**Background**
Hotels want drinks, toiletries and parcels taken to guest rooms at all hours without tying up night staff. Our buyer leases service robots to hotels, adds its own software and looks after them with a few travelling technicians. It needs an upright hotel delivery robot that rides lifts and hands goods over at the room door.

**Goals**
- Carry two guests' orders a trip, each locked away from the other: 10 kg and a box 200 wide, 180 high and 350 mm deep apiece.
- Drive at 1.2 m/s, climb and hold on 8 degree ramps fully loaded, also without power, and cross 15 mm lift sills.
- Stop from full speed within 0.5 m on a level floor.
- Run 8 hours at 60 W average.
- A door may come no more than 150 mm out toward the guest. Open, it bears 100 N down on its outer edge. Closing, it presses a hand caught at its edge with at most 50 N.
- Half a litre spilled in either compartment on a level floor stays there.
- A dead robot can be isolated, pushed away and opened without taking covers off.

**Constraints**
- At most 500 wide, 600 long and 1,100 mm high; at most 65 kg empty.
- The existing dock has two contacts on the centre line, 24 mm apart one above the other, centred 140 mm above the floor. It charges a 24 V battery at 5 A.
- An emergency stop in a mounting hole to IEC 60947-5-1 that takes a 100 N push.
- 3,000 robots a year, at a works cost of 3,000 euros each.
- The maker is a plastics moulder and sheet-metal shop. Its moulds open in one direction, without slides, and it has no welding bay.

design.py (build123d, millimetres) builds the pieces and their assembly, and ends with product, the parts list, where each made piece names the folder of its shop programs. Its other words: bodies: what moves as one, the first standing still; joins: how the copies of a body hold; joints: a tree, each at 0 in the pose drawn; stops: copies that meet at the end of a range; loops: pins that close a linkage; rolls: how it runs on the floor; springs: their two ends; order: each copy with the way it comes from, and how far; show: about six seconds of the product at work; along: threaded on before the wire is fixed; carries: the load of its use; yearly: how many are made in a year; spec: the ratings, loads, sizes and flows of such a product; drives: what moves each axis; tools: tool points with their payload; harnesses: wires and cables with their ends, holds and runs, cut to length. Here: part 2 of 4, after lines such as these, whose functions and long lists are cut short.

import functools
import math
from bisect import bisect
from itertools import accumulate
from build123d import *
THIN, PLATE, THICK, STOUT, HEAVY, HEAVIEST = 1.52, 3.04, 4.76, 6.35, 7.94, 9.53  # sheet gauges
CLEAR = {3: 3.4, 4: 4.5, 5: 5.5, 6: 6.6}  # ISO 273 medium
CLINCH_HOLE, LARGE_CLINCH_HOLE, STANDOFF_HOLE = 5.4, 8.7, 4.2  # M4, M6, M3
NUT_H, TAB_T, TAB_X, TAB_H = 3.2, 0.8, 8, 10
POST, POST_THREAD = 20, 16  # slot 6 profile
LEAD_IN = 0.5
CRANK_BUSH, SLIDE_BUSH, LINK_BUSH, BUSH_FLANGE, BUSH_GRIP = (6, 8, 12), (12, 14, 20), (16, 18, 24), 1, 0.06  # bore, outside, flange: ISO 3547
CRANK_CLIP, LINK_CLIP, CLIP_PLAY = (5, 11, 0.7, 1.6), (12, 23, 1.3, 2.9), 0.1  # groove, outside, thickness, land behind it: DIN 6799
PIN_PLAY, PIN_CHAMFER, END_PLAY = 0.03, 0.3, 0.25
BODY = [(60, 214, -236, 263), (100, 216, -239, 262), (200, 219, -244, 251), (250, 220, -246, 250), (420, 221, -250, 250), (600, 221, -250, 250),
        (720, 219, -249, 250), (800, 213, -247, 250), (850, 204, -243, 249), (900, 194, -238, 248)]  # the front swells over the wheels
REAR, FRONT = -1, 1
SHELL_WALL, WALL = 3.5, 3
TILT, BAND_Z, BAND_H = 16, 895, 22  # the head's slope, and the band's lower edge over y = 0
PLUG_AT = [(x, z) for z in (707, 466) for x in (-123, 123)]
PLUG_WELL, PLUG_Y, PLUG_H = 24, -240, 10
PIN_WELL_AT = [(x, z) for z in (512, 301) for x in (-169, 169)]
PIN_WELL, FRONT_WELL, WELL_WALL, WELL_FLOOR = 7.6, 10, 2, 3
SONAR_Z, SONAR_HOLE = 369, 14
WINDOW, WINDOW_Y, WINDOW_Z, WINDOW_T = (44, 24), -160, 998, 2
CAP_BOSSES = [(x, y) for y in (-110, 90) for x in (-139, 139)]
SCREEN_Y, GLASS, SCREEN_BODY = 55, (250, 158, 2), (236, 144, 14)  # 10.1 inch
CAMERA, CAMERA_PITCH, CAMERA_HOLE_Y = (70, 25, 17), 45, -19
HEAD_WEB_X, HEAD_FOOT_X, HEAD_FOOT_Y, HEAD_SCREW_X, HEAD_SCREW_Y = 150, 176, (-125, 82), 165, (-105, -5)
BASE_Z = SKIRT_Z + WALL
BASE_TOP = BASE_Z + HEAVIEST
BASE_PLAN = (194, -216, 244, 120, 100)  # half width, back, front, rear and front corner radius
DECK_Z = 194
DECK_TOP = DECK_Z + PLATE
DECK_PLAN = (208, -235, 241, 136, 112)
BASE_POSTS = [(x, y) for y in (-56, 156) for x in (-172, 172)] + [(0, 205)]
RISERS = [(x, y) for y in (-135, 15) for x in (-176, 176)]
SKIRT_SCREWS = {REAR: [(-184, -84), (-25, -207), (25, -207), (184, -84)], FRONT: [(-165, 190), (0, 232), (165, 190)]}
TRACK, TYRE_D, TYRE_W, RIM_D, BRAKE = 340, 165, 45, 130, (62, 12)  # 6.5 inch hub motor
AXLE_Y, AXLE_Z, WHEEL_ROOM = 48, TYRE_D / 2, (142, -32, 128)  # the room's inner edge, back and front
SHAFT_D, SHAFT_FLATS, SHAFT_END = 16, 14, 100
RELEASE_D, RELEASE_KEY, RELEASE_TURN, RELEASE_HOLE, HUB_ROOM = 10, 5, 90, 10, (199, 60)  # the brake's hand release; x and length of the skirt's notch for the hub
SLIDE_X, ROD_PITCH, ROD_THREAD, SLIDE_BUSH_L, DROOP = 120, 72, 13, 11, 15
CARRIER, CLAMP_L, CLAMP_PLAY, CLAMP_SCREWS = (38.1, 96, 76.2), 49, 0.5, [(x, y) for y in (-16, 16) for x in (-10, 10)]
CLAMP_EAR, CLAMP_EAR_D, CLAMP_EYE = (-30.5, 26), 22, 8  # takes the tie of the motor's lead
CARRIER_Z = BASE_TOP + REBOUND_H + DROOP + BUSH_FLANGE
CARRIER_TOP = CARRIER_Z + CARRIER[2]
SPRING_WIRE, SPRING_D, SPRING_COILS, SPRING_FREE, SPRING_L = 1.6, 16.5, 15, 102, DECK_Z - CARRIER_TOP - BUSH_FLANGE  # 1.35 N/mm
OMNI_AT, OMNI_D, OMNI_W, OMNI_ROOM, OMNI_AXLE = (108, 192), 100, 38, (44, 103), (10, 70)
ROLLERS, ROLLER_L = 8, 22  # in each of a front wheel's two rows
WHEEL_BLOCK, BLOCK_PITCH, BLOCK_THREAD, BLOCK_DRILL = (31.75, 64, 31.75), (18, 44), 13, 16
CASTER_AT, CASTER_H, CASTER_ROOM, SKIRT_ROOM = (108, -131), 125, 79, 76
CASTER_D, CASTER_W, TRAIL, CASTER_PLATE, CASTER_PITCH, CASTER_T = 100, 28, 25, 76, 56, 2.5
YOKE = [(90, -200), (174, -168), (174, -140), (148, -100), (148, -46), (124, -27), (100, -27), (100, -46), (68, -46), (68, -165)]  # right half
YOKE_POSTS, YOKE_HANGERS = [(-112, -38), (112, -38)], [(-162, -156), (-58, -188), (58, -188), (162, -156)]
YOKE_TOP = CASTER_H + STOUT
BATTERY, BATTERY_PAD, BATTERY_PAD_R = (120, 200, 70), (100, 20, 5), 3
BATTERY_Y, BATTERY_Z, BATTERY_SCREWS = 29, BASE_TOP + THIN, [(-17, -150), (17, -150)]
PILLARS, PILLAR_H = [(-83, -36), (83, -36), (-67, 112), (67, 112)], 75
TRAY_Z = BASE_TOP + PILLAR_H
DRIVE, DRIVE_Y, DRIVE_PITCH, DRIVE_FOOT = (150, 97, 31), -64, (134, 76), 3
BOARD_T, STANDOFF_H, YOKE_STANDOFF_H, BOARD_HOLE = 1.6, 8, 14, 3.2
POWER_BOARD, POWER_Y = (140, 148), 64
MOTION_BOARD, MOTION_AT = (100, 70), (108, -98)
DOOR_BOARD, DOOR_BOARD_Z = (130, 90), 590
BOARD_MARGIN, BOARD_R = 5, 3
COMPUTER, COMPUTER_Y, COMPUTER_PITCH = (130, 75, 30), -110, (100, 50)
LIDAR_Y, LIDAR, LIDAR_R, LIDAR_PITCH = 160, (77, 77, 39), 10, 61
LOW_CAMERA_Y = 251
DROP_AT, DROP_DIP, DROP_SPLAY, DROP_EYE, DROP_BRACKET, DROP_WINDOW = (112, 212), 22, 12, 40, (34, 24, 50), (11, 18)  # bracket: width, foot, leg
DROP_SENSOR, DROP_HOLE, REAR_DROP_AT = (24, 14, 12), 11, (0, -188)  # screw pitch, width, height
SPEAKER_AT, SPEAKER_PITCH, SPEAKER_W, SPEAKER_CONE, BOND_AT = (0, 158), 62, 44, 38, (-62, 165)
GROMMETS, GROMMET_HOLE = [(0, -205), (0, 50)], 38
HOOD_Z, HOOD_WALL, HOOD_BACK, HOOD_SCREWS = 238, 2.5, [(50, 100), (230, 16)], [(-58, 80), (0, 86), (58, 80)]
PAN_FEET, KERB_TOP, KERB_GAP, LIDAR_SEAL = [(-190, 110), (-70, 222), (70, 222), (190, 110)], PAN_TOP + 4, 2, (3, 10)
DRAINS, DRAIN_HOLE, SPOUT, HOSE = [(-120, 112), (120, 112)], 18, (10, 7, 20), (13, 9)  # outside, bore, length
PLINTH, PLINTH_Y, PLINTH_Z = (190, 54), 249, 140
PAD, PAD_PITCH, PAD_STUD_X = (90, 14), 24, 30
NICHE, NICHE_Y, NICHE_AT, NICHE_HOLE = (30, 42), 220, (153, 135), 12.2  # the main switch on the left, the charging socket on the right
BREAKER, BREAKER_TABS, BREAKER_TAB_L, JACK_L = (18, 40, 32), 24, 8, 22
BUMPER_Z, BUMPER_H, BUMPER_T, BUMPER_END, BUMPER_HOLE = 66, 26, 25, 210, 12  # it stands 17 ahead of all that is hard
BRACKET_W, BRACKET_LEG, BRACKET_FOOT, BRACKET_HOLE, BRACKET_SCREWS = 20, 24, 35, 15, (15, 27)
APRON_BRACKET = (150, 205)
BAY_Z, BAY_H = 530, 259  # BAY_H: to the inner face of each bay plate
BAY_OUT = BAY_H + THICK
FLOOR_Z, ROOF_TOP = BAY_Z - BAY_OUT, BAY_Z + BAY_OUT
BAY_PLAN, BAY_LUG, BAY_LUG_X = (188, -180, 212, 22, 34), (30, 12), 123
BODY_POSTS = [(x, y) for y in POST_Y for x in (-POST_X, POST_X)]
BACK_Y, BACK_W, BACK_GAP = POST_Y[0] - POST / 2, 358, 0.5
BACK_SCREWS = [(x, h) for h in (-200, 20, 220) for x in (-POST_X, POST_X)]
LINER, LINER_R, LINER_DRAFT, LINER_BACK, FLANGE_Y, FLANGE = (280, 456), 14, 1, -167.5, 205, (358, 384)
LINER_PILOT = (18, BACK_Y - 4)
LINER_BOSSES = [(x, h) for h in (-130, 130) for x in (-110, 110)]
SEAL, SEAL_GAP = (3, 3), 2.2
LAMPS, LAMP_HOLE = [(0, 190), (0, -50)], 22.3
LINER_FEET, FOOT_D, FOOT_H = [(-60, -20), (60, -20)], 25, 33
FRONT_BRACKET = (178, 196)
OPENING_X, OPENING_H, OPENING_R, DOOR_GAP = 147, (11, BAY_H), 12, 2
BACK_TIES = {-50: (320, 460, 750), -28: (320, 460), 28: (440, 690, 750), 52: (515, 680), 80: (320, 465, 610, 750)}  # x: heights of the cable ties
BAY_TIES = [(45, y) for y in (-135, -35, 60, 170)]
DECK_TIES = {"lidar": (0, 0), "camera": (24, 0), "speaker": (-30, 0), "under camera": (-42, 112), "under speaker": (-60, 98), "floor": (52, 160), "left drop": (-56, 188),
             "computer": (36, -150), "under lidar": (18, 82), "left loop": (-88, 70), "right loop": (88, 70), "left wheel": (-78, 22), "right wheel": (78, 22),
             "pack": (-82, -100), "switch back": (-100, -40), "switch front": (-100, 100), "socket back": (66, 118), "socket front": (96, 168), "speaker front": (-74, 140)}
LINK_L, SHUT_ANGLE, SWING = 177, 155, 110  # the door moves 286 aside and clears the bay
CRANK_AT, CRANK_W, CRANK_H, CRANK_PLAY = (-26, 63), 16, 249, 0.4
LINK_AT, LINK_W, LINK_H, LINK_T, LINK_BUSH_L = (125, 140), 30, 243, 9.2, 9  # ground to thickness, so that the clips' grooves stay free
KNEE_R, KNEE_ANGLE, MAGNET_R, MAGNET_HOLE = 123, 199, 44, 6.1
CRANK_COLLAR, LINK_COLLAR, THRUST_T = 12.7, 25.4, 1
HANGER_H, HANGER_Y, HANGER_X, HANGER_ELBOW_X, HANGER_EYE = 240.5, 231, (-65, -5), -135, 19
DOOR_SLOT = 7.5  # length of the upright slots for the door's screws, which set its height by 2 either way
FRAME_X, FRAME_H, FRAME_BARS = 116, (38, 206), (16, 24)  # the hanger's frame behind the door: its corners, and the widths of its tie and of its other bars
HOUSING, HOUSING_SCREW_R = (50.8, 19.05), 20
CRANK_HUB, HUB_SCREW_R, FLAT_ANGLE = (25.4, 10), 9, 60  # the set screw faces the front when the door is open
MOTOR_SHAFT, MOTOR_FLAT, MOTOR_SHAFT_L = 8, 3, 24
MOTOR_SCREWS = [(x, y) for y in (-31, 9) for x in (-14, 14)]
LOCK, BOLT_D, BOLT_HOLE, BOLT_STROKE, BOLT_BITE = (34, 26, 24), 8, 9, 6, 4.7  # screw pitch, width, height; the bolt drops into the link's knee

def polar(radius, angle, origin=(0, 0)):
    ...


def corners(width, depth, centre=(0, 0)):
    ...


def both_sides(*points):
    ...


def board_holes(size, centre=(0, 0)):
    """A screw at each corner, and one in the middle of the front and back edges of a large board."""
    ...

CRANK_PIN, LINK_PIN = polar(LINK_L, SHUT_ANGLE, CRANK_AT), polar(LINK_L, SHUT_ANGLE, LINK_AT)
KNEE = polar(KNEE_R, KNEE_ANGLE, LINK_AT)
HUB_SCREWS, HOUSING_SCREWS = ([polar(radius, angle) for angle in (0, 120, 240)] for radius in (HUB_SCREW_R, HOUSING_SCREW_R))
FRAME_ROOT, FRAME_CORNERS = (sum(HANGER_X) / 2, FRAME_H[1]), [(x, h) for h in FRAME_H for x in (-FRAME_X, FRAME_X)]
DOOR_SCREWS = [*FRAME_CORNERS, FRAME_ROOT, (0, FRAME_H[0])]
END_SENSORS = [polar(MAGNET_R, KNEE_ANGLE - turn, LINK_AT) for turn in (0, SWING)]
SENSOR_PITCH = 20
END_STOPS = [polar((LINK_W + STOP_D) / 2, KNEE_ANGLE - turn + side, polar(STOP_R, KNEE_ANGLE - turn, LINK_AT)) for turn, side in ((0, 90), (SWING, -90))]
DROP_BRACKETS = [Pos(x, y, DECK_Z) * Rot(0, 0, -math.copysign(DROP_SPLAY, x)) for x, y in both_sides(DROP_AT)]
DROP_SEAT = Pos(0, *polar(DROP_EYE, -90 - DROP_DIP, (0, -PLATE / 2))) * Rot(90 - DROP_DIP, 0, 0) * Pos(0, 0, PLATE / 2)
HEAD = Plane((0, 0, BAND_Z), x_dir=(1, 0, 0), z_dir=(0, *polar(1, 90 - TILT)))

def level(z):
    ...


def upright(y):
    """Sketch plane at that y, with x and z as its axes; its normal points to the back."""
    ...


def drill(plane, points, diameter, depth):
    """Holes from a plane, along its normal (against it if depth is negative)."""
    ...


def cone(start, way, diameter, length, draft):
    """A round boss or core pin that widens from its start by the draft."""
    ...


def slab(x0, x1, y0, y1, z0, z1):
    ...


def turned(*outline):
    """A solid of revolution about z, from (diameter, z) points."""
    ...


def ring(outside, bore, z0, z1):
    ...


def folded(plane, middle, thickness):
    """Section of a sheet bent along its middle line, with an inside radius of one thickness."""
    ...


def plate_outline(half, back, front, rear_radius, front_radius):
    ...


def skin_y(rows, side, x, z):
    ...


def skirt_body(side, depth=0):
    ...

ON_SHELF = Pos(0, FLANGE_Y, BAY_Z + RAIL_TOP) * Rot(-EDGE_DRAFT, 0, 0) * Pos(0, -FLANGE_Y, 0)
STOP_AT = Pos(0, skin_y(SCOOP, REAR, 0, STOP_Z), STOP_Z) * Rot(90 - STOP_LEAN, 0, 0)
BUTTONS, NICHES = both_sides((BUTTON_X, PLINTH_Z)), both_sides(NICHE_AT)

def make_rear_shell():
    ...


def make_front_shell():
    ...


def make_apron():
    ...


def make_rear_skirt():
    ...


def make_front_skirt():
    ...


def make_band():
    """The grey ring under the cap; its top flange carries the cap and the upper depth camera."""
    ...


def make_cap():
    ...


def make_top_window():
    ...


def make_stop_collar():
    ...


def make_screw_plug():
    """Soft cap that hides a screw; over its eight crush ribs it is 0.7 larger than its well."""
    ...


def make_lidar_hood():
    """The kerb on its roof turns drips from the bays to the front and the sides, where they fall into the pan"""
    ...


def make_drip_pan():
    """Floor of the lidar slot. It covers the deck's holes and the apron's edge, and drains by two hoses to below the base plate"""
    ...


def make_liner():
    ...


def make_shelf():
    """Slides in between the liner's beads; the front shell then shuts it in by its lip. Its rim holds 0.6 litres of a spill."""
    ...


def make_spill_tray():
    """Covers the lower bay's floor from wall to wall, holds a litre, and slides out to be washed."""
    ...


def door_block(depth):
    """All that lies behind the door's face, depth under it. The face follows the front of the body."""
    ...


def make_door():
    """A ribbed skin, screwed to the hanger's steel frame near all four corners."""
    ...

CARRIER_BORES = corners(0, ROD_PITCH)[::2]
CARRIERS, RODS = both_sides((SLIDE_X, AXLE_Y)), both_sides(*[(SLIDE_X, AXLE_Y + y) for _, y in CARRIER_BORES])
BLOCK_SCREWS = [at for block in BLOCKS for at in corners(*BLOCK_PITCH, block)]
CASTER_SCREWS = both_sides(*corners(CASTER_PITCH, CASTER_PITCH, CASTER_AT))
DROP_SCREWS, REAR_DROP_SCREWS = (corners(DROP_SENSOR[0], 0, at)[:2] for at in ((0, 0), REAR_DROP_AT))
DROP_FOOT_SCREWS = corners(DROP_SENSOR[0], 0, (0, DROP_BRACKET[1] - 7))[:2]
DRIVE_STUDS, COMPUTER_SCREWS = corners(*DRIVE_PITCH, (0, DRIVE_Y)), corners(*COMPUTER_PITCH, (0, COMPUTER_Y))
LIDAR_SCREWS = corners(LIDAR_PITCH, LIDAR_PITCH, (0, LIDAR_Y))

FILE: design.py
LOW_CAMERA_SCREWS = corners(CAMERA_PITCH, 0, (0, LOW_CAMERA_Y + CAMERA_HOLE_Y))[:2]
SPEAKER_SCREWS = corners(SPEAKER_PITCH, 0, SPEAKER_AT)[:2]
APRON_BRACKET_SCREWS = [(s * APRON_BRACKET[0], APRON_BRACKET[1] - back) for s in (-1, 1) for back in BRACKET_SCREWS]
FRONT_BRACKET_SCREWS = [(s * FRONT_BRACKET[0], FRONT_BRACKET[1] - back) for s in (-1, 1) for back in BRACKET_SCREWS]
SENSOR_SCREWS = [(x + s * SENSOR_PITCH / 2, y) for x, y in END_SENSORS for s in (-1, 1)]
LOCK_SCREWS = corners(LOCK[0], 0, KNEE)[:2]
DOOR_MOTOR_SCREWS = [(CRANK_AT[0] + x, CRANK_AT[1] + y) for x, y in MOTOR_SCREWS]
HEAD_SCREWS = [(s * HEAD_SCREW_X, y) for s in (-1, 1) for y in HEAD_SCREW_Y]
TRAY_STANDOFFS, YOKE_STANDOFFS = board_holes(POWER_BOARD, (0, POWER_Y)), board_holes(MOTION_BOARD[::-1], MOTION_AT)


def tie_slots(points, width=3.5):
    with Locations(*points), GridLocations(width + 6.5, 0, 2, 1):
        SlotOverall(8, width, rotation=90, mode=Mode.SUBTRACT)


def on_carrier(points):
    return [(SLIDE_X + x, AXLE_Y + y) for x, y in points]


def make_base_plate():
    """Its tongue carries the front wheels, and the speaker sounds through it. A driver reaches the axle clamps' screws from below."""
    inner, back, front = WHEEL_ROOM
    with BuildPart() as base:
        with BuildSketch():
            add(plate_outline(*BASE_PLAN))
            with Locations(*both_sides((inner + TYRE_W, (back + front) / 2))):
                RectangleRounded(2 * TYRE_W, front - back, 12, mode=Mode.SUBTRACT)
            with Locations(*both_sides((OMNI_AT[0], OMNI_AT[1] + OMNI_ROOM[1] / 2))):
                RectangleRounded(OMNI_ROOM[0], 2 * OMNI_ROOM[1], 10, mode=Mode.SUBTRACT)
            for x, y in both_sides(CASTER_AT):
                outward = math.degrees(math.atan2(y, x))
                with Locations(polar(40, outward, (x, y))):
                    SlotCenterToCenter(80, 2 * CASTER_ROOM, rotation=outward, mode=Mode.SUBTRACT)
        extrude(amount=HEAVIEST)
        drill(Plane.XY, BASE_POSTS + YOKE_POSTS, CLEAR[5], HEAVIEST)
        drill(Plane.XY, RODS + BLOCK_SCREWS, CLEAR[6], HEAVIEST)
        drill(Plane.XY, SPEAKER_SCREWS, CLEAR[3], HEAVIEST)
        drill(Plane.XY, [SPEAKER_AT], SPEAKER_CONE, HEAVIEST)
        drill(Plane.XY, DRAINS, HOSE[0] + 1, HEAVIEST)
        drill(Plane.XY, both_sides(*on_carrier(CLAMP_SCREWS)), 11, HEAVIEST)
        drill(Plane.XY, [REAR_DROP_AT], 24, HEAVIEST)
        drill(Plane.XY, BATTERY_SCREWS + PILLARS + SKIRT_SCREWS[REAR] + SKIRT_SCREWS[FRONT], 4, HEAVIEST)
    return base.part


def make_deck():
    drop_screws = [tuple((bracket * Pos(*at)).position)[:2] for bracket in DROP_BRACKETS for at in DROP_FOOT_SCREWS]
    with BuildPart() as deck:
        with BuildSketch():
            add(plate_outline(*DECK_PLAN))
            tie_slots(DECK_TIES.values())
            with Locations((0, LIDAR_Y - 22)):
                RectangleRounded(42, 26, 6, mode=Mode.SUBTRACT)
        extrude(amount=PLATE)
        drill(Plane.XY, BASE_POSTS + RISERS + YOKE_HANGERS, CLEAR[5], PLATE)
        drill(Plane.XY, RODS, CLEAR[6], PLATE)
        drill(Plane.XY, CARRIERS, LARGE_CLINCH_HOLE, PLATE)
        drill(Plane.XY, DRAINS, DRAIN_HOLE, PLATE)
        drill(Plane.XY, APRON_BRACKET_SCREWS, CLEAR[4], PLATE)
        drill(Plane.XY, LIDAR_SCREWS + LOW_CAMERA_SCREWS + COMPUTER_SCREWS + drop_screws, CLEAR[3], PLATE)
        drill(Plane.XY, HOOD_SCREWS, CLINCH_HOLE, PLATE)
        drill(Plane.XY, GROMMETS, GROMMET_HOLE, PLATE)
        drill(Plane.XY, [BOND_AT], 4, PLATE)
    return deck.part


def post_section():
    """20 x 20 profile with four 6 mm slots and a 4.2 core."""
    with BuildSketch() as section:
        RectangleRounded(POST, POST, 1.5)
        slot = [(4, 2.8), (6.7, 5.5), (8.2, 5.5), (8.2, 3.1), (11, 3.1)]
        with PolarLocations(0, 4):
            Polygon(*[(x, -y) for x, y in slot], *slot[::-1], align=None, mode=Mode.SUBTRACT)
        Circle(2.1, mode=Mode.SUBTRACT)
    return section.sketch


def make_post(length):
    with BuildPart() as post:
        extrude(post_section(), amount=length, dir=(0, 0, 1))
        drill(Plane.XY, [(0, 0)], 5, POST_THREAD)
        drill(level(length), [(0, 0)], 5, -POST_THREAD)
    return post.part


def make_base_post():
    return make_post(DECK_Z - BASE_TOP)


def make_riser():
    return make_post(FLOOR_Z - DECK_TOP)


def make_body_post():
    return make_post(2 * BAY_H)


def make_yoke_post():
    return make_post(CASTER_H - BASE_TOP)


def make_hanger_post():
    return make_post(DECK_Z - YOKE_TOP)


def make_caster_yoke():
    """Holds both rear casters, between posts to the deck and to the base plate. The battery slides out under it."""
    with BuildPart() as yoke:
        with BuildSketch() as outline:
            Polygon(*YOKE, *[(-x, y) for x, y in YOKE[::-1]], align=None)
            fillet(outline.vertices(), 4)
        extrude(amount=STOUT)
        drill(Plane.XY, CASTER_SCREWS, 6, STOUT)
        drill(Plane.XY, YOKE_POSTS + YOKE_HANGERS, CLEAR[5], STOUT)
        drill(Plane.XY, YOKE_STANDOFFS, STANDOFF_HOLE, STOUT)
        drill(Plane.XY, [REAR_DROP_AT], DROP_HOLE, STOUT)
        drill(Plane.XY, REAR_DROP_SCREWS, 3, STOUT)
    return yoke.part


SHAFT_SLOT = (SHAFT_D + 0.1, AXLE_Z + SHAFT_FLATS / 2 - CARRIER_Z)  # width and depth
CLAMP_SLOT = (CLAMP_L + 2 * CLAMP_PLAY, SHAFT_SLOT[1] - SHAFT_FLATS + CLAMP_PLAY)
CARRIER_THREAD, CARRIER_DRILL = 14, 16


def seat_bore(plane, at, diameter, length):
    """A bore with a lead-in at both ends."""
    drill(plane, [at], diameter, length)
    for depth, way in ((0, 1), (length, -1)):
        add(cone(plane.from_local_coords((*at, depth)), plane.z_dir * way, diameter + 2 * LEAD_IN, LEAD_IN, -45), mode=Mode.SUBTRACT)


def make_wheel_carrier():
    """Slides on two rods, in four bushes; the clamp draws the flat of the motor's shaft against the floor of its slot."""
    width, _, height = CARRIER
    with BuildPart() as carrier:
        Box(*CARRIER, align=(Align.CENTER, Align.CENTER, Align.MIN))
        for across, depth in (CLAMP_SLOT, SHAFT_SLOT):
            add(slab(-width, width, -across / 2, across / 2, 0, depth), mode=Mode.SUBTRACT)
        for at in CARRIER_BORES:
            seat_bore(Plane.XY, at, SLIDE_BUSH[1], height)
        drill(level(CLAMP_SLOT[1]), CLAMP_SCREWS, 4.2, CARRIER_DRILL)
        drill(level(CLAMP_SLOT[1]), CLAMP_SCREWS, 5, CARRIER_THREAD)
    return carrier.part


def make_axle_clamp():
    """The motor's lead is tied to its ear. The left one is the right one, turned over."""
    with BuildPart() as clamp:
        with BuildSketch():
            RectangleRounded(CARRIER[0], CLAMP_L, 4)
            bar((-14, 8), CLAMP_EAR, 14)
            with Locations(CLAMP_EAR):
                Circle(CLAMP_EAR_D / 2)
        extrude(amount=HEAVY)
        drill(Plane.XY, CLAMP_SCREWS, CLEAR[5], HEAVY)
        drill(Plane.XY, [CLAMP_EAR], CLAMP_EYE, HEAVY)
    return clamp.part


def make_wheel_block():
    """Stands on the base plate and takes a front wheel's axle screw."""
    with BuildPart() as block:
        Box(*WHEEL_BLOCK, align=(Align.CENTER, Align.CENTER, Align.MIN))
        drill(Plane.YZ.offset(-WHEEL_BLOCK[0] / 2), [(0, OMNI_D / 2 - BASE_TOP)], OMNI_AXLE[0], WHEEL_BLOCK[0])
        drill(Plane.XY, corners(*BLOCK_PITCH), 5, BLOCK_DRILL)
        drill(Plane.XY, corners(*BLOCK_PITCH), 6, BLOCK_THREAD)
    return block.part


def make_wheel_spring():
    """Sits round a rod, between the carrier's upper bush and the deck."""
    return ring(SPRING_D, SPRING_D - 2 * SPRING_WIRE, 0, SPRING_L)


def make_battery_tray():
    """A drawer on the base plate; its tail is its handle, and takes its two screws."""
    side, end, high = BATTERY[0] / 2 + 0.5 + THIN / 2, BATTERY[1] / 2 + 0.5 + THIN / 2, 22
    tail, tail_end = BATTERY_SCREWS[1][0] + 8, BATTERY_SCREWS[1][1] - BATTERY_Y - 16
    with BuildPart() as tray:
        extrude(folded(Plane.XZ, [(-side, high), (-side, THIN / 2), (side, THIN / 2), (side, high)], THIN), amount=55, both=True)
        extrude(folded(Plane.YZ, [(-end, high), (-end, THIN / 2), (end, THIN / 2), (end, high)], THIN), amount=46, both=True)
        add(slab(-tail - 3, tail + 3, tail_end, 5 - end, 0, high), mode=Mode.SUBTRACT)
        extrude(folded(Plane.YZ, [(tail_end, high), (tail_end, THIN / 2), (0, THIN / 2)], THIN), amount=tail, both=True)
        drill(Plane.XY, [(x, y - BATTERY_Y) for x, y in BATTERY_SCREWS], CLEAR[4], THIN)
    return tray.part


def make_battery_pad():
    with BuildPart() as pad:
        with BuildSketch():
            RectangleRounded(*BATTERY_PAD[:2], BATTERY_PAD_R)
        extrude(amount=BATTERY_PAD[2])
    return pad.part


def make_board_tray():
    """Carries the drive and the power board, and holds the battery down."""
    with BuildPart() as tray:
        with BuildSketch() as outline:
            for y, size in ((POWER_Y - 4, (POWER_BOARD[0] + 4, POWER_BOARD[1] + 12)), (DRIVE_Y, (DRIVE[0] + 4, DRIVE[1] + 3)), (PILLARS[1][1], (2 * PILLARS[1][0] + 16, 18))):
                with Locations((0, y)):
                    Rectangle(*size)
            fillet(outline.vertices(), 2)
        extrude(amount=THIN)
        drill(Plane.XY, PILLARS, CLEAR[4], THIN)
        drill(Plane.XY, TRAY_STANDOFFS, STANDOFF_HOLE, THIN)
        drill(Plane.XY, DRIVE_STUDS, 4, THIN)
    return tray.part


def make_sensor_bracket():
    """Hangs under the deck and aims a drop sensor at the floor ahead."""
    width, foot, leg = DROP_BRACKET
    bend = (0, -PLATE / 2)
    with BuildPart() as bracket:
        extrude(folded(Plane.YZ, [(foot, bend[1]), bend, polar(leg, -90 - DROP_DIP, bend)], PLATE), amount=width / 2, both=True)
        drill(Plane.XY, DROP_FOOT_SCREWS, 3, -PLATE)
        drill(Plane(DROP_SEAT), DROP_SCREWS, 3, -PLATE)
        drill(Plane(DROP_SEAT), [(0, 0)], DROP_HOLE, -PLATE)
    return bracket.part


def make_shell_bracket():
    with BuildPart() as bracket:
        extrude(folded(Plane.YZ, [(-BRACKET_FOOT, -PLATE / 2), (-PLATE / 2, -PLATE / 2), (-PLATE / 2, -BRACKET_LEG)], PLATE), amount=BRACKET_W / 2, both=True)
        drill(Plane.XY, [(0, -back) for back in BRACKET_SCREWS], CLINCH_HOLE, -PLATE)
        drill(upright(0), [(0, -BRACKET_HOLE)], CLINCH_HOLE, PLATE)
    return bracket.part


def make_charging_pad():
    with BuildPart() as pad:
        with BuildSketch():
            SlotOverall(*PAD)
        extrude(amount=THIN)
        drill(Plane.XY, [(-PAD_STUD_X, 0), (PAD_STUD_X, 0)], 4, THIN)
    return pad.part


# ======== Frame of the cargo body
def make_bay_plate():
    """Floor and roof of the body; each carries one door's drive and lock."""
    with BuildPart() as plate:
        with BuildSketch():
            add(plate_outline(*BAY_PLAN))
            with Locations(*both_sides((BAY_LUG_X, BACK_Y))):
                RectangleRounded(*BAY_LUG, 3)
            tie_slots(BAY_TIES, 5)
        extrude(amount=THICK)
        drill(Plane.XY, BODY_POSTS + RISERS, CLEAR[5], THICK)
        drill(Plane.XY, FRONT_BRACKET_SCREWS + DOOR_MOTOR_SCREWS + HEAD_SCREWS + [(LINK_AT[0] + x, LINK_AT[1] + y) for x, y in HOUSING_SCREWS], CLEAR[4], THICK)
        drill(Plane.XY, [LINK_AT], LINK_COLLAR + 0.6, THICK)
        drill(Plane.XY, [CRANK_AT], 13.3, THICK)
        drill(Plane.XY, [KNEE], BOLT_D + 0.5, THICK)
        drill(Plane.XY, END_SENSORS, 10, THICK)
        drill(Plane.XY, SENSOR_SCREWS + LOCK_SCREWS, 3, THICK)
        drill(Plane.XY, END_STOPS, CLINCH_HOLE, THICK)
        drill(Plane.XY, LINER_FEET, LARGE_CLINCH_HOLE, THICK)
    return plate.part


def make_back_plate():
    """Braces the rear posts and carries liner, door board, harness and rear shell. It stands on the floor plate's lugs, which set its height."""
    with BuildPart() as plate:
        with BuildSketch():
            with Locations((0, -BACK_GAP / 2)):
                RectangleRounded(BACK_W, 2 * BAY_H - BACK_GAP, 6)
            tie_slots([(x, z - BAY_Z) for x, heights in BACK_TIES.items() for z in heights])
        extrude(amount=THIN)
        drill(Plane.XY, BACK_SCREWS + LINER_BOSSES, CLEAR[4], THIN)
        drill(Plane.XY, [(x, z - BAY_Z) for x, z in PLUG_AT + PIN_WELL_AT], CLINCH_HOLE, THIN)
        drill(Plane.XY, board_holes(DOOR_BOARD, (0, DOOR_BOARD_Z - BAY_Z)), STANDOFF_HOLE, THIN)
        drill(Plane.XY, LAMPS, 34, THIN)
        drill(Plane.XY, [(0, 0)], LINER_PILOT[0] + 0.5, THIN)
    return plate.part


def make_right_head_bracket():
    """Stands on the roof plate; its sloping top flange lies under the band."""
    web, seat = HEAD_WEB_X + THIN / 2, BAND_H - WALL
    ends = [CAP_BOSSES[0][1] - 14, CAP_BOSSES[-1][1] + 12]
    low = [HEAD.from_local_coords((0, y, seat - 10)) for y in ends]
    with BuildPart() as bracket:
        foot = folded(upright(HEAD_FOOT_Y[1]), [(HEAD_FOOT_X, ROOF_TOP + THIN / 2), (web, ROOF_TOP + THIN / 2), (web, ROOF_TOP + 10)], THIN)
        extrude(foot, amount=HEAD_FOOT_Y[1] - HEAD_FOOT_Y[0], dir=(0, -1, 0))
        flange = folded(Plane(HEAD.location * upright(ends[0]).location), [(CAP_BOSSES[1][0] - 9, seat - THIN / 2), (web, seat - THIN / 2), (web, seat - 10)], THIN)
        extrude(flange, amount=ends[1] - ends[0], dir=HEAD.y_dir)
        with BuildSketch(Plane.YZ.offset(HEAD_WEB_X)):
            Polygon(*[(y, ROOF_TOP + 10) for y in HEAD_FOOT_Y], *[(p.Y, p.Z) for p in low[::-1]], align=None)
        extrude(amount=THIN)
        drill(HEAD.offset(seat), CAP_BOSSES[1::2], CLEAR[4], -THIN)
        drill(level(ROOF_TOP), HEAD_SCREWS[2:], CLINCH_HOLE, THIN)
    return bracket.part


def make_left_head_bracket():
    with BuildPart() as bracket:
        mirror(make_right_head_bracket(), about=Plane.YZ)
    return bracket.part


# ======== Door linkage
def bar(start, end, width):
    middle, way = (Vector(start) + Vector(end)) / 2, Vector(end) - Vector(start)
    with Locations(middle):
        SlotCenterToCenter(way.length, width, rotation=math.degrees(math.atan2(way.Y, way.X)))


def crank_blank():
    with BuildPart() as crank:
        with BuildSketch():
            bar((0, 0), (LINK_L, 0), CRANK_W)
            Circle(HUB_SCREW_R + 5)
        extrude(amount=PLATE)
        drill(Plane.XY, [(0, 0)], MOTOR_SHAFT + 0.5, PLATE)
        drill(Plane.XY, HUB_SCREWS, CLEAR[3], PLATE)
    return crank.part


def make_door_crank():
    with BuildPart() as crank:
        add(crank_blank())
        seat_bore(Plane.XY, (LINK_L, 0), CRANK_BUSH[1], PLATE)
    return crank.part


def link_blank(plane, thickness):
    knee, tip = polar(KNEE_R, KNEE_ANGLE), polar(LINK_L, SHUT_ANGLE)
    with BuildPart() as link:
        with BuildSketch(plane) as outline:
            bar((0, 0), knee, LINK_W)
            bar(knee, tip, LINK_W)
            fillet(outline.vertices().sort_by_distance(Vector(knee) + Vector(8, 18))[0], 8)
        extrude(amount=thickness)
        drill(plane, [(0, 0)], CLEAR[6], thickness)
        drill(plane, [knee], BOLT_HOLE, thickness)
        drill(plane, [polar(MAGNET_R, KNEE_ANGLE)], MAGNET_HOLE, thickness)
    return link.part


def make_door_link():
    """The knee lets it reach round the jamb when the door is open."""
    with BuildPart() as link:
        add(link_blank(Plane.XY, LINK_T))
        seat_bore(Plane.XY, polar(LINK_L, SHUT_ANGLE), LINK_BUSH[1], LINK_T)
    return link.part


PIN_SINK_D = {4: 9.16, 6: 13.64}  # for ISO 10642 M4 and M6


def door_frame():
    """A triangle from the hanger's neck to the door's two far corners, and a bar to the two near ones."""
    with BuildSketch() as frame:
        bar(*FRAME_CORNERS[:2], FRAME_BARS[0])
        bar(*FRAME_CORNERS[2:], FRAME_BARS[1])
        for corner in FRAME_CORNERS[:2]:
            bar(FRAME_ROOT, corner, FRAME_BARS[1])
        fillet([v for v in frame.vertices() if min((Vector(v) - Vector(c)).length for c in FRAME_CORNERS) > 0.6 * FRAME_BARS[1]], 6)
    return frame.sketch


def make_door_hanger():
    """Carries the door on a frame, and both pins, which close the parallelogram. Its slots let the hung door be levelled and centred in its opening.
    The pins' screws lie flush, so that they pass under the liner's loaded floor."""
    shelf, leg, bend = HANGER_H - THICK / 2, HANGER_Y + THICK / 2, HANGER_Y - THICK
    elbow = (HANGER_ELBOW_X, bend - CRANK_W / 2 - 1)
    with BuildPart() as hanger:
        section = folded(Plane.YZ.offset(HANGER_X[0]), [(LINK_PIN[1] - LINK_W / 2, shelf), (leg, shelf), (leg, FRAME_H[1])], THICK)
        extrude(section, amount=HANGER_X[1] - HANGER_X[0], dir=(1, 0, 0))
        with BuildSketch(level(HANGER_H)):
            bar(CRANK_PIN, elbow, CRANK_W)
            bar(elbow, (HANGER_X[0] + 10, elbow[1]), CRANK_W)
            with Locations(CRANK_PIN):
                Circle(HANGER_EYE / 2)
        extrude(amount=-THICK)
        with BuildSketch(upright(HANGER_Y)):
            add(door_frame())
        extrude(amount=-THICK)
        for pin, size in ((CRANK_PIN, 4), (LINK_PIN, 6)):
            drill(level(HANGER_H), [pin], CLEAR[size], -THICK)
            add(cone((*pin, HANGER_H - THICK), (0, 0, 1), PIN_SINK_D[size], 4, -45), mode=Mode.SUBTRACT)
        with BuildSketch(upright(HANGER_Y)):
            with Locations(*DOOR_SCREWS):
                SlotOverall(DOOR_SLOT, CLEAR[4], rotation=90)
        extrude(amount=-THICK, mode=Mode.SUBTRACT)
    return hanger.part


def bored(size, bore):
    diameter, height = size
    Cylinder(diameter / 2, height, align=(Align.CENTER, Align.CENTER, Align.MIN))
    seat_bore(Plane.XY, (0, 0), bore, height)


def make_crank_hub():
    with BuildPart() as hub:
        bored(CRANK_HUB, MOTOR_SHAFT)
        drill(Plane.XY, HUB_SCREWS, 3, CRANK_HUB[1])
        drill(SET_SCREW, [(0, 0)], 5, CRANK_HUB[0] / 2)
    return hub.part


def make_link_housing():
    with BuildPart() as housing:
        bored(HOUSING, LINK_BUSH[1])
        drill(Plane.XY, HOUSING_SCREWS, 3.3, HOUSING[1])
        drill(Plane.XY, HOUSING_SCREWS, 4, HOUSING_THREAD)
    return housing.part


SET_SCREW = Plane((0, 0, CRANK_HUB[1] / 2), x_dir=(0, 0, 1), z_dir=(*polar(1, FLAT_ANGLE), 0))
HOUSING_THREAD = 14
PINS = {  # collar and its height, journal and its length up to the groove, clip, then the thread in the foot with its tap drill and their depths
    "crank": (CRANK_COLLAR, CRANK_H - BUSH_FLANGE - HANGER_H, CRANK_BUSH[0], BUSH_FLANGE + PLATE + CRANK_PLAY, CRANK_CLIP, (4, 7), (3.3, 9.5)),
    "door": (LINK_COLLAR, LINK_H - THRUST_T - HANGER_H, LINK_BUSH[0], THRUST_T + LINK_T + BUSH_FLANGE + END_PLAY, LINK_CLIP, (6, 10), (5, 13)),
    "shaft": (LINK_COLLAR, BAY_OUT - BUSH_FLANGE - LINK_H - LINK_T, LINK_BUSH[0], HOUSING[1] + 2 * BUSH_FLANGE + END_PLAY, LINK_CLIP, (6, 13), (5, 17))}


def make_pin(collar, seat, journal, length, clip, *holes):
    d, groove = journal - PIN_PLAY, seat + length
    lip = groove + clip[2] + CLIP_PLAY
    tip = lip + clip[3]
    with BuildPart() as pin:
        add(turned((0, 0), (collar, 0), (collar, seat), (d, seat), (d, groove), (clip[0], groove), (clip[0], lip), (d, lip),
                   (d, tip - PIN_CHAMFER), (d - 2 * PIN_CHAMFER, tip), (0, tip)))
        for diameter, depth in holes:
            drill(Plane.XY, [(0, 0)], diameter, depth)
    return pin.part


def make_crank_pin():
    return make_pin(*PINS["crank"])


def make_door_pin():
    return make_pin(*PINS["door"])


def make_link_shaft():
    return make_pin(*PINS["shaft"])


# ======== Standard parts
def make_screw(d, length, head, key):
    """head: (diameter, z) points from the bearing face up; key: across the flats of its socket."""
    with BuildPart() as screw:
        add(turned((0, -length), (0.77 * d, -length), (d, 0.12 * d - length), (d, 0), *head, (0, head[-1][1])))
        with BuildSketch(level(head[-1][1])):
            RegularPolygon(key / 2, 6, major_radius=False)
        extrude(amount=-0.55 * head[-1][1], mode=Mode.SUBTRACT)
    return screw.part


@functools.cache
def button_screw(d, length):  # ISO 7380
    across, high, key = {3: (5.7, 1.65, 2), 4: (7.6, 2.2, 2.5), 5: (9.5, 2.75, 3), 6: (10.5, 3.3, 4)}[d]
    return make_screw(d, length, [(across, 0), (across, 0.15 * high), (0.9 * across, 0.4 * high), (1.25 * key, high)], key)


@functools.cache
def cap_screw(d, length, across=7, key=3):  # ISO 4762
    return make_screw(d, length, [(across, 0), (across, 0.9 * d), (0.9 * across, d)], key)


@functools.cache
def flanged_screw(d, length, across=9.4, high=2.2, key=2.5):  # ISO 7380-2 M4
    return make_screw(d, length, [(across, 0), (across, 0.35 * high), (0.75 * across, 0.35 * high), (1.25 * key, high)], key)


def sunk_screw(d, length):  # ISO 10642
    return turned((0, -length), (0.8 * d, -length), (d, 0.1 * d - length), (d, -0.62 * d), (2.24 * d, 0), (0, 0))


@functools.cache
def tapping_screw(d, length):
    return turned((0, -length), (0.2 * d, -length), (d, 0.8 * d - length), (d, 0), (1.9 * d, 0), (1.9 * d, 0.48 * d), (1.25 * d, 0.83 * d), (0, 0.83 * d))


def make_nut(d, across, high):
    with BuildPart() as nut:
        with BuildSketch():
            RegularPolygon(across / 2, 6, major_radius=False)
            Circle(d / 2, mode=Mode.SUBTRACT)
        extrude(amount=high)
    return nut.part


def make_slot_nut():
    """M4 nut for slot 6; z = 0 bears under the slot's lips. Its sprung ball presses on the slot's floor, so that it stays where it is set."""
    with BuildPart() as nut:
        with BuildSketch(Plane.XZ):
            half = [(2.7, -3.7), (5, -1.4), (5, 0), (2.9, 0), (2.9, 1.2)]
            Polygon(*half, *[(-x, z) for x, z in half[::-1]], align=None)
        extrude(amount=8, both=True)
        Hole(2)
        with Locations((0, 5, -2.7)):
            Sphere(1.5)
    return nut.part


def make_pillar():
    with BuildPart() as pillar:
        with BuildSketch():
            RegularPolygon(3.5, 6, major_radius=False)
        extrude(amount=PILLAR_H)
        Cylinder(2, 6, align=(Align.CENTER, Align.CENTER, Align.MAX))
        drill(level(PILLAR_H), [(0, 0)], 4, -10)
    return pillar.part


def make_lock_nut():  # ISO 10511 M4
    with BuildPart() as nut:
        add([make_nut(4, 7, 3.2), turned((4, 3.2), (6.6, 3.2), (5.6, 5), (4, 5))])
    return nut.part


def make_clip(size):  # DIN 6799
    groove, outside, thickness, _ = size
    with BuildPart() as clip:
        with BuildSketch():
            Circle(outside / 2)
            Circle(groove / 2, mode=Mode.SUBTRACT)
            Rectangle(outside, 0.82 * groove, align=(Align.MIN, Align.CENTER), mode=Mode.SUBTRACT)
        extrude(amount=thickness)
    return clip.part


def make_bush(size, seat):
    bore, outside, flange = size
    return turned((bore, 0), (flange, 0), (flange, BUSH_FLANGE), (outside + BUSH_GRIP, BUSH_FLANGE), (outside + BUSH_GRIP, BUSH_FLANGE + seat), (bore, BUSH_FLANGE + seat))


def make_tab():  # DIN 46244, 6.3 x 0.8, angled
    with BuildPart() as tab:
        add([ring(8, 4.3, 0, TAB_T), slab(2.3, TAB_X + TAB_T / 2, -3.15, 3.15, 0, TAB_T), slab(TAB_X - TAB_T / 2, TAB_X + TAB_T / 2, -3.15, 3.15, 0, TAB_H)])
    return tab.part


# ======== Bought units unless said
def case(size, radius, z=0):
    with BuildSketch(level(z)) as outline:
        RectangleRounded(*size[:2], radius)
    extrude(outline.sketch, amount=size[2])


def make_hub_stator():
    """Shaft and wound core; z runs from the wheel's middle toward the robot's."""
    end, shoulder = TRACK / 2 - SHAFT_END, TRACK / 2 - SLIDE_X - CARRIER[0] / 2
    with BuildPart() as stator:
        add(turned((0, -13), (105, -13), (105, 13), (SHAFT_D, 13), (SHAFT_D, end), (0, end)))
        with BuildSketch(level(shoulder)):
            with Locations((0, SHAFT_FLATS / 2 + 2), (0, -SHAFT_FLATS / 2 - 2)):
                Rectangle(SHAFT_D, 4)
        extrude(amount=end, mode=Mode.SUBTRACT)
    return stator.part

def release_sector(radius, z0, z1, angle):
    with BuildPart() as sector:
        with BuildSketch(Plane.XZ):
            Polygon((0, z0), (radius, z0), (radius, z1), (0, z1), align=None)
        revolve(axis=Axis.Z, revolution_arc=angle)
    return sector.part


BRAKE_FACE = -13 - BRAKE[1]
HUB_CAP = BRAKE_FACE - 2.5


def make_hub_brake():
    with BuildPart() as brake:
        add(ring(BRAKE[0], 0, BRAKE_FACE, -13))
        drill(level(BRAKE_FACE), [(0, 0)], RELEASE_D + 0.1, 9.1)
        add(release_sector(10.1, BRAKE_FACE + 3.9, BRAKE_FACE + 7.1, 45 + RELEASE_TURN), mode=Mode.SUBTRACT)
    return brake.part


def make_brake_release():
    """A quarter turn of a hex key cams the brake's armature off its disc and leaves it there: a dead robot can be pushed."""
    with BuildPart() as release:
        add([ring(RELEASE_D, 0, HUB_CAP, BRAKE_FACE + 9), release_sector(10, BRAKE_FACE + 4, BRAKE_FACE + 7, 45)])
        with BuildSketch(level(HUB_CAP)):
            RegularPolygon(RELEASE_KEY / 2, 6, major_radius=False)
        extrude(amount=5, mode=Mode.SUBTRACT)
    return release.part


def make_hub_rotor():
    half, bore, drum, end, eye = TYRE_W / 2, SHAFT_D + 0.1, BRAKE[0] + 0.4, BRAKE_FACE - 0.1, RELEASE_D + 0.4
    return turned((eye, HUB_CAP), (68, HUB_CAP), (72, 1 - half), (110, 3 - half), (120, 3 - half), (RIM_D, 1 - half), (RIM_D, half - 1), (120, half - 3), (50, half - 2), (42, half + 3),
                  (bore, half + 3), (bore, 13.1), (30, 13.1), (30, 16), (106, 16), (106, -16), (drum, -16), (drum, end), (eye, end))


def make_tyre():
    with BuildPart() as tyre:
        add(ring(TYRE_D, RIM_D, -TYRE_W / 2, TYRE_W / 2))
        fillet(tyre.edges().filter_by(GeomType.CIRCLE).sort_by(SortBy.RADIUS)[-2:], 9)
        add([ring(TYRE_D + 2, TYRE_D - 4, z - 1, z + 1) for z in (-7, 7)], mode=Mode.SUBTRACT)
    return tyre.part


def make_caster_plate():
    with BuildPart() as plate:
        case((CASTER_PLATE, CASTER_PLATE, CASTER_T), 5, -CASTER_T)
        add(turned((0, -14), (18, -14), (18, -11.1), (10, -11.1), (10, -8.4), (42, -8.4), (42, -2), (0, -2)))
        drill(Plane.XY, corners(CASTER_PITCH, CASTER_PITCH), CLEAR[6], -CASTER_T)
    return plate.part


def make_caster_fork():
    axle = CASTER_D / 2 - CASTER_H
    with BuildPart() as fork:
        add(ring(CASTER_W + 24, 10.1, -11, -8.5))
        with BuildSketch(Plane.YZ.offset(CASTER_W / 2 + 2), Plane.YZ.offset(-CASTER_W / 2 - 4.5)):
            Polygon((15, -11), (-16, -11), (-TRAIL - 9, axle), (-TRAIL + 8, axle - 4), align=None)
            with Locations((-TRAIL, axle)):
                Circle(9.2)
        extrude(amount=2.5, dir=(1, 0, 0))
        with Locations((0, -TRAIL, axle)):
            Cylinder(4, CASTER_W + 10, rotation=(0, 90, 0))
    return fork.part


def make_caster_wheel():
    with BuildPart() as wheel:
        Cylinder(CASTER_D / 2, CASTER_W)
        fillet(wheel.edges().filter_by(GeomType.CIRCLE), 6)
        Cylinder(9, CASTER_W + 3.8)
        Hole(4.05)
    return wheel.part


def make_omni_wheel():
    """Two staggered rows of barrel rollers, which let it roll sideways when the robot turns."""
    rim, thick = OMNI_D / 2, OMNI_W / 4
    axis, tip = rim - thick, math.sqrt(rim ** 2 - (ROLLER_L / 2) ** 2)
    with BuildPart() as roller:
        with BuildSketch():
            with BuildLine():
                ThreePointArc((tip, -ROLLER_L / 2), (rim, 0), (tip, ROLLER_L / 2))
                Polyline((tip, ROLLER_L / 2), (axis, ROLLER_L / 2), (axis, -ROLLER_L / 2), (tip, -ROLLER_L / 2))
            make_face()
        revolve(axis=Axis((axis, 0, 0), (0, 1, 0)))
    with BuildPart() as wheel:
        Cylinder(axis - thick - 1, OMNI_W)
        for z, start in ((-thick - 0.1, 0), (thick + 0.1, 180 / ROLLERS)):
            with BuildSketch(level(z)):
                with PolarLocations(0, ROLLERS, start + 180 / ROLLERS):
                    Polygon((axis - thick - 2, -1), (rim - 6, -7), (rim - 6, 7), (axis - thick - 2, 1), align=None)
            extrude(amount=5, both=True)
            with Locations((0, 0, z)), PolarLocations(0, ROLLERS, start):
                add(roller.part)
        Hole(8.05)
    return wheel.part


def make_omni_sleeve():
    """The inner rings and spacers of a front wheel's two ball bearings, which the axle screw clamps to the block."""
    end, side = OMNI_ROOM[0] / 2, OMNI_W / 2 + 0.2
    return turned((OMNI_AXLE[0] + 0.1, -end), (20, -end), (20, -side), (16, -side), (16, side), (20, side), (20, end), (OMNI_AXLE[0] + 0.1, end))


def make_guide_rod():
    """Stands between base plate and deck. Its screws are tightened with the carrier on it, which lines it up."""
    d, length = SLIDE_BUSH[0] - PIN_PLAY, DECK_Z - BASE_TOP
    with BuildPart() as rod:
        Cylinder(d / 2, length, align=(Align.CENTER, Align.CENTER, Align.MIN))
        chamfer(rod.edges().filter_by(GeomType.CIRCLE), LEAD_IN)
        drill(Plane.XY, [(0, 0)], 6, ROD_THREAD)
        drill(level(length), [(0, 0)], 6, -ROD_THREAD)
    return rod.part


def make_battery():
    with BuildPart() as battery:
        Box(*BATTERY, align=(Align.CENTER, Align.CENTER, Align.MIN))
        fillet(battery.edges(), 4)
    return battery.part


def make_servo_drive():
    with BuildPart() as drive:
        case((*DRIVE[:2], DRIVE_FOOT), 3)
        case((DRIVE[0] - 32, *DRIVE[1:]), 2)
        drill(Plane.XY, corners(*DRIVE_PITCH), CLEAR[4], DRIVE_FOOT)
    return drive.part


def make_computer():
    with BuildPart() as computer:
        case(COMPUTER, 3)
        with BuildSketch(level(COMPUTER[2])):
            with GridLocations(8, 0, 15, 1):
                Rectangle(5, COMPUTER[1])
        extrude(amount=-4, mode=Mode.SUBTRACT)
        drill(Plane.XY, corners(*COMPUTER_PITCH), 3, 7)
    return computer.part


def make_lidar():
    with BuildPart() as lidar:
        case((*LIDAR[:2], 18), LIDAR_R)
        add(turned((0, 18), (72, 18), (68, LIDAR[2] - 2), (64, LIDAR[2]), (0, LIDAR[2])))
        drill(Plane.XY, corners(LIDAR_PITCH, LIDAR_PITCH), 3, 7)
    return lidar.part


def make_depth_camera():
    """Hangs under z = 0 and looks along +y from y = 0."""
    with BuildPart() as camera:
        with BuildSketch(Plane.XZ):
            RectangleRounded(CAMERA[0], CAMERA[2], 3, align=(Align.CENTER, Align.MAX))
        extrude(amount=CAMERA[1])
        drill(Plane.XZ, [(x, -CAMERA[2] / 2) for x in (-22, 0, 22)], 9, 0.6)
        drill(Plane.XY, corners(CAMERA_PITCH, 0, (0, CAMERA_HOLE_Y))[:2], 3, -7)
    return camera.part


def make_ceiling_camera():
    with BuildPart() as camera:
        case((30, 22, 9), 2, -9)
        Cylinder(4, 2, align=(Align.CENTER, Align.CENTER, Align.MIN))
    return camera.part


def make_screen():
    with BuildPart() as screen:
        case(GLASS, 8)
        case(SCREEN_BODY, 3, -SCREEN_BODY[2])
    return screen.part


def make_speaker():
    with BuildPart() as speaker:
        case((SPEAKER_PITCH + 10, SPEAKER_W, 20), 6, -20)
        drill(Plane.XY, [(0, 0)], SPEAKER_CONE, -3)
        drill(Plane.XY, corners(SPEAKER_PITCH, 0)[:2], 3, -8)
    return speaker.part


def make_flange_sensor(pitch, width, high):
    with BuildPart() as sensor:
        case((pitch + 8, width, 3), 2)
        case((pitch - 8, width, high), 1)
        drill(Plane.XY, corners(pitch, 0)[:2], CLEAR[3], 3)
    return sensor.part


def make_end_sensor():
    """Its nose reaches through the bay plate, to 2.6 from the magnet."""
    with BuildPart() as sensor:
        add(make_flange_sensor(SENSOR_PITCH, 11, 4))
        Cylinder(4.5, 9, align=(Align.CENTER, Align.CENTER, Align.MAX))
    return sensor.part


def make_door_lock():
    with BuildPart() as lock:
        add(make_flange_sensor(*LOCK))
        drill(Plane.XY, [(0, 0)], BOLT_D + 0.1, 4)
        drill(level(4), [(0, 0)], 12.1, 10 + BOLT_STROKE)
    return lock.part


def make_door_bolt():
    """Shot by the lock's own spring, drawn back by its coil."""
    tip = LINK_H + LINK_T - BOLT_BITE - BAY_OUT
    return turned((0, tip), (BOLT_D - 2, tip), (BOLT_D, tip + 1), (BOLT_D, 4), (12, 4), (12, 14), (0, 14))


def make_key_switch():
    with BuildPart() as switch:
        add(turned((0, -26), (15, -26), (15, -14), (16, -14), (16, 0), (19, 0), (17, 3), (0, 3)))
        add(slab(-0.8, 0.8, -4, 4, -10, 3), mode=Mode.SUBTRACT)
    return switch.part


def make_main_switch():
    """Toggle circuit breaker; z = 0 bears on the back of the panel."""
    with BuildPart() as switch:
        case(BREAKER, 2, -BREAKER[2])
        add(turned((0, 0), (12, 0), (12, 10), (0, 10)))
        add(Pos(0, 0, 8) * Rot(12, 0, 0) * turned((0, 0), (3.5, 0), (5.5, 14), (3.5, 15.5), (0, 15.5)))
        add([slab(-TAB_T / 2, TAB_T / 2, y - 3.15, y + 3.15, -BREAKER[2] - BREAKER_TAB_L, -BREAKER[2]) for y in (-BREAKER_TABS / 2, BREAKER_TABS / 2)])
    return switch.part


def make_charging_socket():  # for a 5.5 x 2.5 barrel plug, IEC 60130-10
    return turned((0, -JACK_L), (10.5, -JACK_L), (10.5, -12), (12, -12), (12, 0), (16, 0), (15, 2), (5.7, 2), (5.7, -9), (2.5, -9), (2.5, 0), (0, 0))


def make_gearmotor():
    """Worm box with its motor and encoder; it stands on z = 0 and its shaft points down."""
    with BuildPart() as motor:
        with Locations((0, -11, 0)):
            Box(40, 58, 26, align=(Align.CENTER, Align.CENTER, Align.MIN))
        fillet(motor.edges().filter_by(Axis.Z), 4)
        with BuildSketch(upright(-40)):
            with Locations((6, 13.2)):
                Circle(12.5)
        extrude(amount=52)
        add(ring(12.8, MOTOR_SHAFT, -2, 0))
        drill(level(-2), [(0, 0)], MOTOR_SHAFT + 0.06, 22)
        drill(Plane.XY, MOTOR_SCREWS, 4, 8)
    return motor.part


def make_gearmotor_shaft():
    with BuildPart() as shaft:
        add(turned((0, -MOTOR_SHAFT_L), (MOTOR_SHAFT - 0.02, -MOTOR_SHAFT_L), (MOTOR_SHAFT - 0.02, 19.9), (0, 19.9)))
        add(slab(MOTOR_FLAT, MOTOR_SHAFT, -MOTOR_SHAFT, MOTOR_SHAFT, -MOTOR_SHAFT_L, -5), mode=Mode.SUBTRACT)
    return shaft.part


def make_stop_button():
    """Red twist-release mushroom on a 22 mm barrel."""
    return turned((0, -40), (21, -40), (21, -16), (22, -16), (22, 0), (29, 0), (29, 4), (18, 4), (18, 9), (32, 9), (32, 16), (28, 19), (16, 20.5), (14, 19.5), (0, 19.5))


def make_bumper():
    """Switching edge round the front skirt."""
    with BuildPart() as bumper:
        add(skirt_body(FRONT, -BUMPER_T))
        add(skirt_body(FRONT, -0.1), mode=Mode.SUBTRACT)
        with BuildSketch(Plane.YZ):
            with Locations((BUMPER_END + 100, BUMPER_Z)):
                SlotOverall(200, BUMPER_H)
        extrude(amount=300, both=True, mode=Mode.INTERSECT)
    return bumper.part


def make_door_seal():
    """Foam strip against rattle, not water: up both sides of a door and along its outer edge. It presses on the liner's rim with 5 N."""
    middle = [s + SHELL_WALL for s in LINER]
    with BuildPart() as seal:
        with BuildSketch(upright(FLANGE_Y)):
            for more, mode in ((SEAL[0], Mode.ADD), (-SEAL[0], Mode.SUBTRACT)):
                RectangleRounded(middle[0] + more, middle[1] + more, LINER_R + (SHELL_WALL + more) / 2, mode=mode)
        extrude(amount=-50)
        split(bisect_by=level(OPENING_H[0] + OPENING_R), keep=Keep.TOP)
        add(door_block(WALL), mode=Mode.INTERSECT)
        add(door_block(WALL + SEAL[1]), mode=Mode.SUBTRACT)
    return seal.part


def make_lidar_seal():
    """Foam strip round the lidar's base; the pan's kerb squeezes it by a third."""
    thick, high = LIDAR_SEAL
    with BuildPart() as seal:
        with BuildSketch():
            RectangleRounded(*[s + 2 * thick for s in LIDAR[:2]], LIDAR_R + thick)
            RectangleRounded(*LIDAR[:2], LIDAR_R, mode=Mode.SUBTRACT)
        extrude(amount=-high)
    return seal.part


def make_bobbin(d, high, stud, length):
    return turned((0, -length), (stud, -length), (stud, 0), (d, 0), (d, high - 1), (d - 2, high), (0, high))


# ======== Circuit boards, bare
def make_board(size):
    with BuildPart() as board:
        case((*size, BOARD_T), BOARD_R)
        drill(Plane.XY, board_holes(size), BOARD_HOLE, BOARD_T)
    return board.part


# ======== Places
UP, DOWN, BACKWARD, FORWARD = Location(), Rot(180, 0, 0), Rot(90, 0, 0), Rot(-90, 0, 0)  # where a part's z points
SIDES = {"left": -1, "right": 1}
BAYS = {"upper": Pos(0, 0, BAY_Z), "lower": Pos(0, 0, BAY_Z) * Rot(0, 180, 0)}
ON_HEAD = HEAD.location
ON_WINDOW = Pos(0, WINDOW_Y, WINDOW_Z)
HUBS = [Pos(s * TRACK / 2, AXLE_Y, AXLE_Z) * Rot(0, 0, -s * 90) * BACKWARD for s in SIDES.values()]
SLIDE_BUSHES = [Pos(x, y, z) * turn for x, y in RODS for z, turn in ((CARRIER_Z - BUSH_FLANGE, UP), (CARRIER_TOP + BUSH_FLANGE, DOWN))]
OMNI_WHEELS = [Pos(x, y, OMNI_D / 2) * Rot(0, math.copysign(90, x), 0) for x, y in both_sides(OMNI_AT)]
CASTERS = [Pos(x, y, CASTER_H) for x, y in both_sides(CASTER_AT)]
CASTER_WHEELS = [Pos(x, y - TRAIL, CASTER_D / 2) * Rot(0, 90, 0) for x, y in both_sides(CASTER_AT)]
ON_SWITCH, ON_SOCKET = (Pos(x, y, z) * FORWARD for (x, z), y in zip(NICHES, (NICHE_Y - SHELL_WALL, NICHE_Y)))
ON_LINER_FLOOR = Pos(0, FLANGE_Y, BAY_Z - LINER[1] / 2) * Rot(-LINER_DRAFT, 0, 0) * Pos(0, -FLANGE_Y, 0)
DROP_SENSORS = [bracket * DROP_SEAT for bracket in DROP_BRACKETS] + [Pos(*REAR_DROP_AT, YOKE_TOP)]
CLAMP_Z = AXLE_Z - SHAFT_FLATS / 2 - HEAVY
CLAMPS = [Pos(*CARRIERS[0], CLAMP_Z + HEAVY) * Rot(0, 180, 0), Pos(*CARRIERS[1], CLAMP_Z)]
PAD_STUDS = corners(2 * PAD_STUD_X, PAD_PITCH, (0, PLINTH_Z))
BOARD_Z, MOTION_Z, DOOR_BOARD_Y = TRAY_Z + STANDOFF_H, CASTER_H + YOKE_STANDOFF_H, BACK_Y - STANDOFF_H
DOOR_BOARD_HOLES = board_holes(DOOR_BOARD, (0, DOOR_BOARD_Z))
SONAR_Y = skin_y(BODY, REAR, 0, SONAR_Z)
ANTENNA_AT, ANTENNA_D = (84, -95), 50
ON_CRANK = Pos(*CRANK_AT, CRANK_H) * Rot(0, 0, SHUT_ANGLE)
ON_HUB, ON_LINK, ON_HOUSING = ON_CRANK * Pos(0, 0, -CRANK_HUB[1]), Pos(*LINK_AT, LINK_H + LINK_T), Pos(*LINK_AT, BAY_OUT)
LINK_BUSHES = [ON_HOUSING * Pos(0, 0, -BUSH_FLANGE), ON_HOUSING * Pos(0, 0, HOUSING[1] + BUSH_FLANGE) * DOWN, Pos(*LINK_PIN, LINK_H + LINK_T + BUSH_FLANGE) * DOWN]
BRACKETS = [bay * Pos(s * FRONT_BRACKET[0], FRONT_BRACKET[1], BAY_H) for bay in BAYS.values() for s in (-1, 1)] + [Pos(s * APRON_BRACKET[0], APRON_BRACKET[1], DECK_Z) for s in (-1, 1)]
BRACKET_NUTS = [Pos(0, -back, -PLATE) * DOWN for back in BRACKET_SCREWS] + [Pos(0, -PLATE, -BRACKET_HOLE) * BACKWARD]
TABS = [Pos(x, PLINTH_Y - SHELL_WALL - NUT_H, z) * BACKWARD * Rot(0, 0, 180) for x, z in PAD_STUDS[::2]] + [Pos(*BOND_AT, DECK_Z) * DOWN * Rot(0, 0, 180)]


def flat(points, z, turn=UP):
    return [Pos(x, y, z) * turn for x, y in points]


def wall(points, y, turn, z=0):
    return [Pos(x, y, z + h) * turn for x, h in points]


def in_bays(places):
    return [bay * place for bay in BAYS.values() for place in places]


def in_wells(wells):
    return [Pos(x, y + WELL_FLOOR, z) * FORWARD for (x, y, z), _ in wells]


def clip_seat(pin, foot):
    _, seat, _, length, *_ = PINS[pin]
    return foot * Pos(0, 0, seat + length + CLIP_PLAY / 2)


def copies(part, places):
    return [place * part for place in places]


if __name__ == "__main__":
    clinch_nut = turned((4, -0.9), (CLINCH_HOLE, -0.9), (CLINCH_HOLE, 0), (7.9, 0), (7.9, 2), (4, 2))
    large_clinch_nut = turned((6, -0.9), (LARGE_CLINCH_HOLE, -0.9), (LARGE_CLINCH_HOLE, 0), (11, 0), (11, 4), (6, 4))
    stud, pad_stud = (turned((0, 0), (4, 0), (4, length - 0.5), (3.1, length), (0, length)) for length in (12, 15))
    set_screw = turned((0, -8), (3.8, -8), (5, -7.4), (5, 0), (0, 0))
    grommet = turned((32, -2), (44, -2), (44, 0), (GROMMET_HOLE, 0), (GROMMET_HOLE, PLATE), (44, PLATE), (44, PLATE + 2), (32, PLATE + 2))
    push_button = turned((0, -26), (15, -26), (15, -14), (16, -14), (16, 0), (18, 0), (17, 1.5), (0, 1.5))
    lamp = turned((0, -22), (22, -22), (22, 0), (30, 0), (28, 3), (14, 5), (0, 5))
    sonar = turned((0, -18), (SONAR_HOLE - 1, -18), (SONAR_HOLE + 0.4, -5), (SONAR_HOLE + 0.4, 0.2), (17, 0.2), (16, 1.2), (0, 1.2))
    antenna = turned((0, 0), (ANTENNA_D, 0), (ANTENNA_D, 10), (ANTENNA_D - 8, 15), (0, 15))
    assembly = Compound(children=[
        Location() * make_rear_shell(),  # Rear shell-1
        Location() * make_front_shell(),  # Front shell-1
        Location() * make_apron(),  # Apron-1
        Location() * make_rear_skirt(),  # Rear skirt-1
        Location() * make_front_skirt(),  # Front skirt-1
        ON_HEAD * make_band(),  # Band-1
        ON_HEAD * make_cap(),  # Cap-1
        ON_WINDOW * make_top_window(),  # Top window-1
        STOP_AT * make_stop_collar(),  # Stop collar-1
        *copies(make_screw_plug(), wall(PLUG_AT, PLUG_Y, BACKWARD)),  # Screw plug
        Location() * make_lidar_hood(),  # Lidar hood-1
        Location() * make_drip_pan(),  # Drip pan-1
        BAYS["upper"] * make_liner(),  # Liner-1
        ON_SHELF * make_shelf(),  # Shelf-1
        ON_LINER_FLOOR * make_spill_tray(),  # Spill tray-1
        *copies(make_door(), BAYS.values()),  # Door
        Pos(0, 0, BASE_Z) * make_base_plate(),  # Base plate-1
        Pos(0, 0, DECK_Z) * make_deck(),  # Deck-1
        *copies(make_base_post(), flat(BASE_POSTS, BASE_TOP)),  # Base post
        *copies(make_riser(), flat(RISERS, DECK_TOP)),  # Riser
        *copies(make_body_post(), flat(BODY_POSTS, BAY_Z - BAY_H)),  # Body post
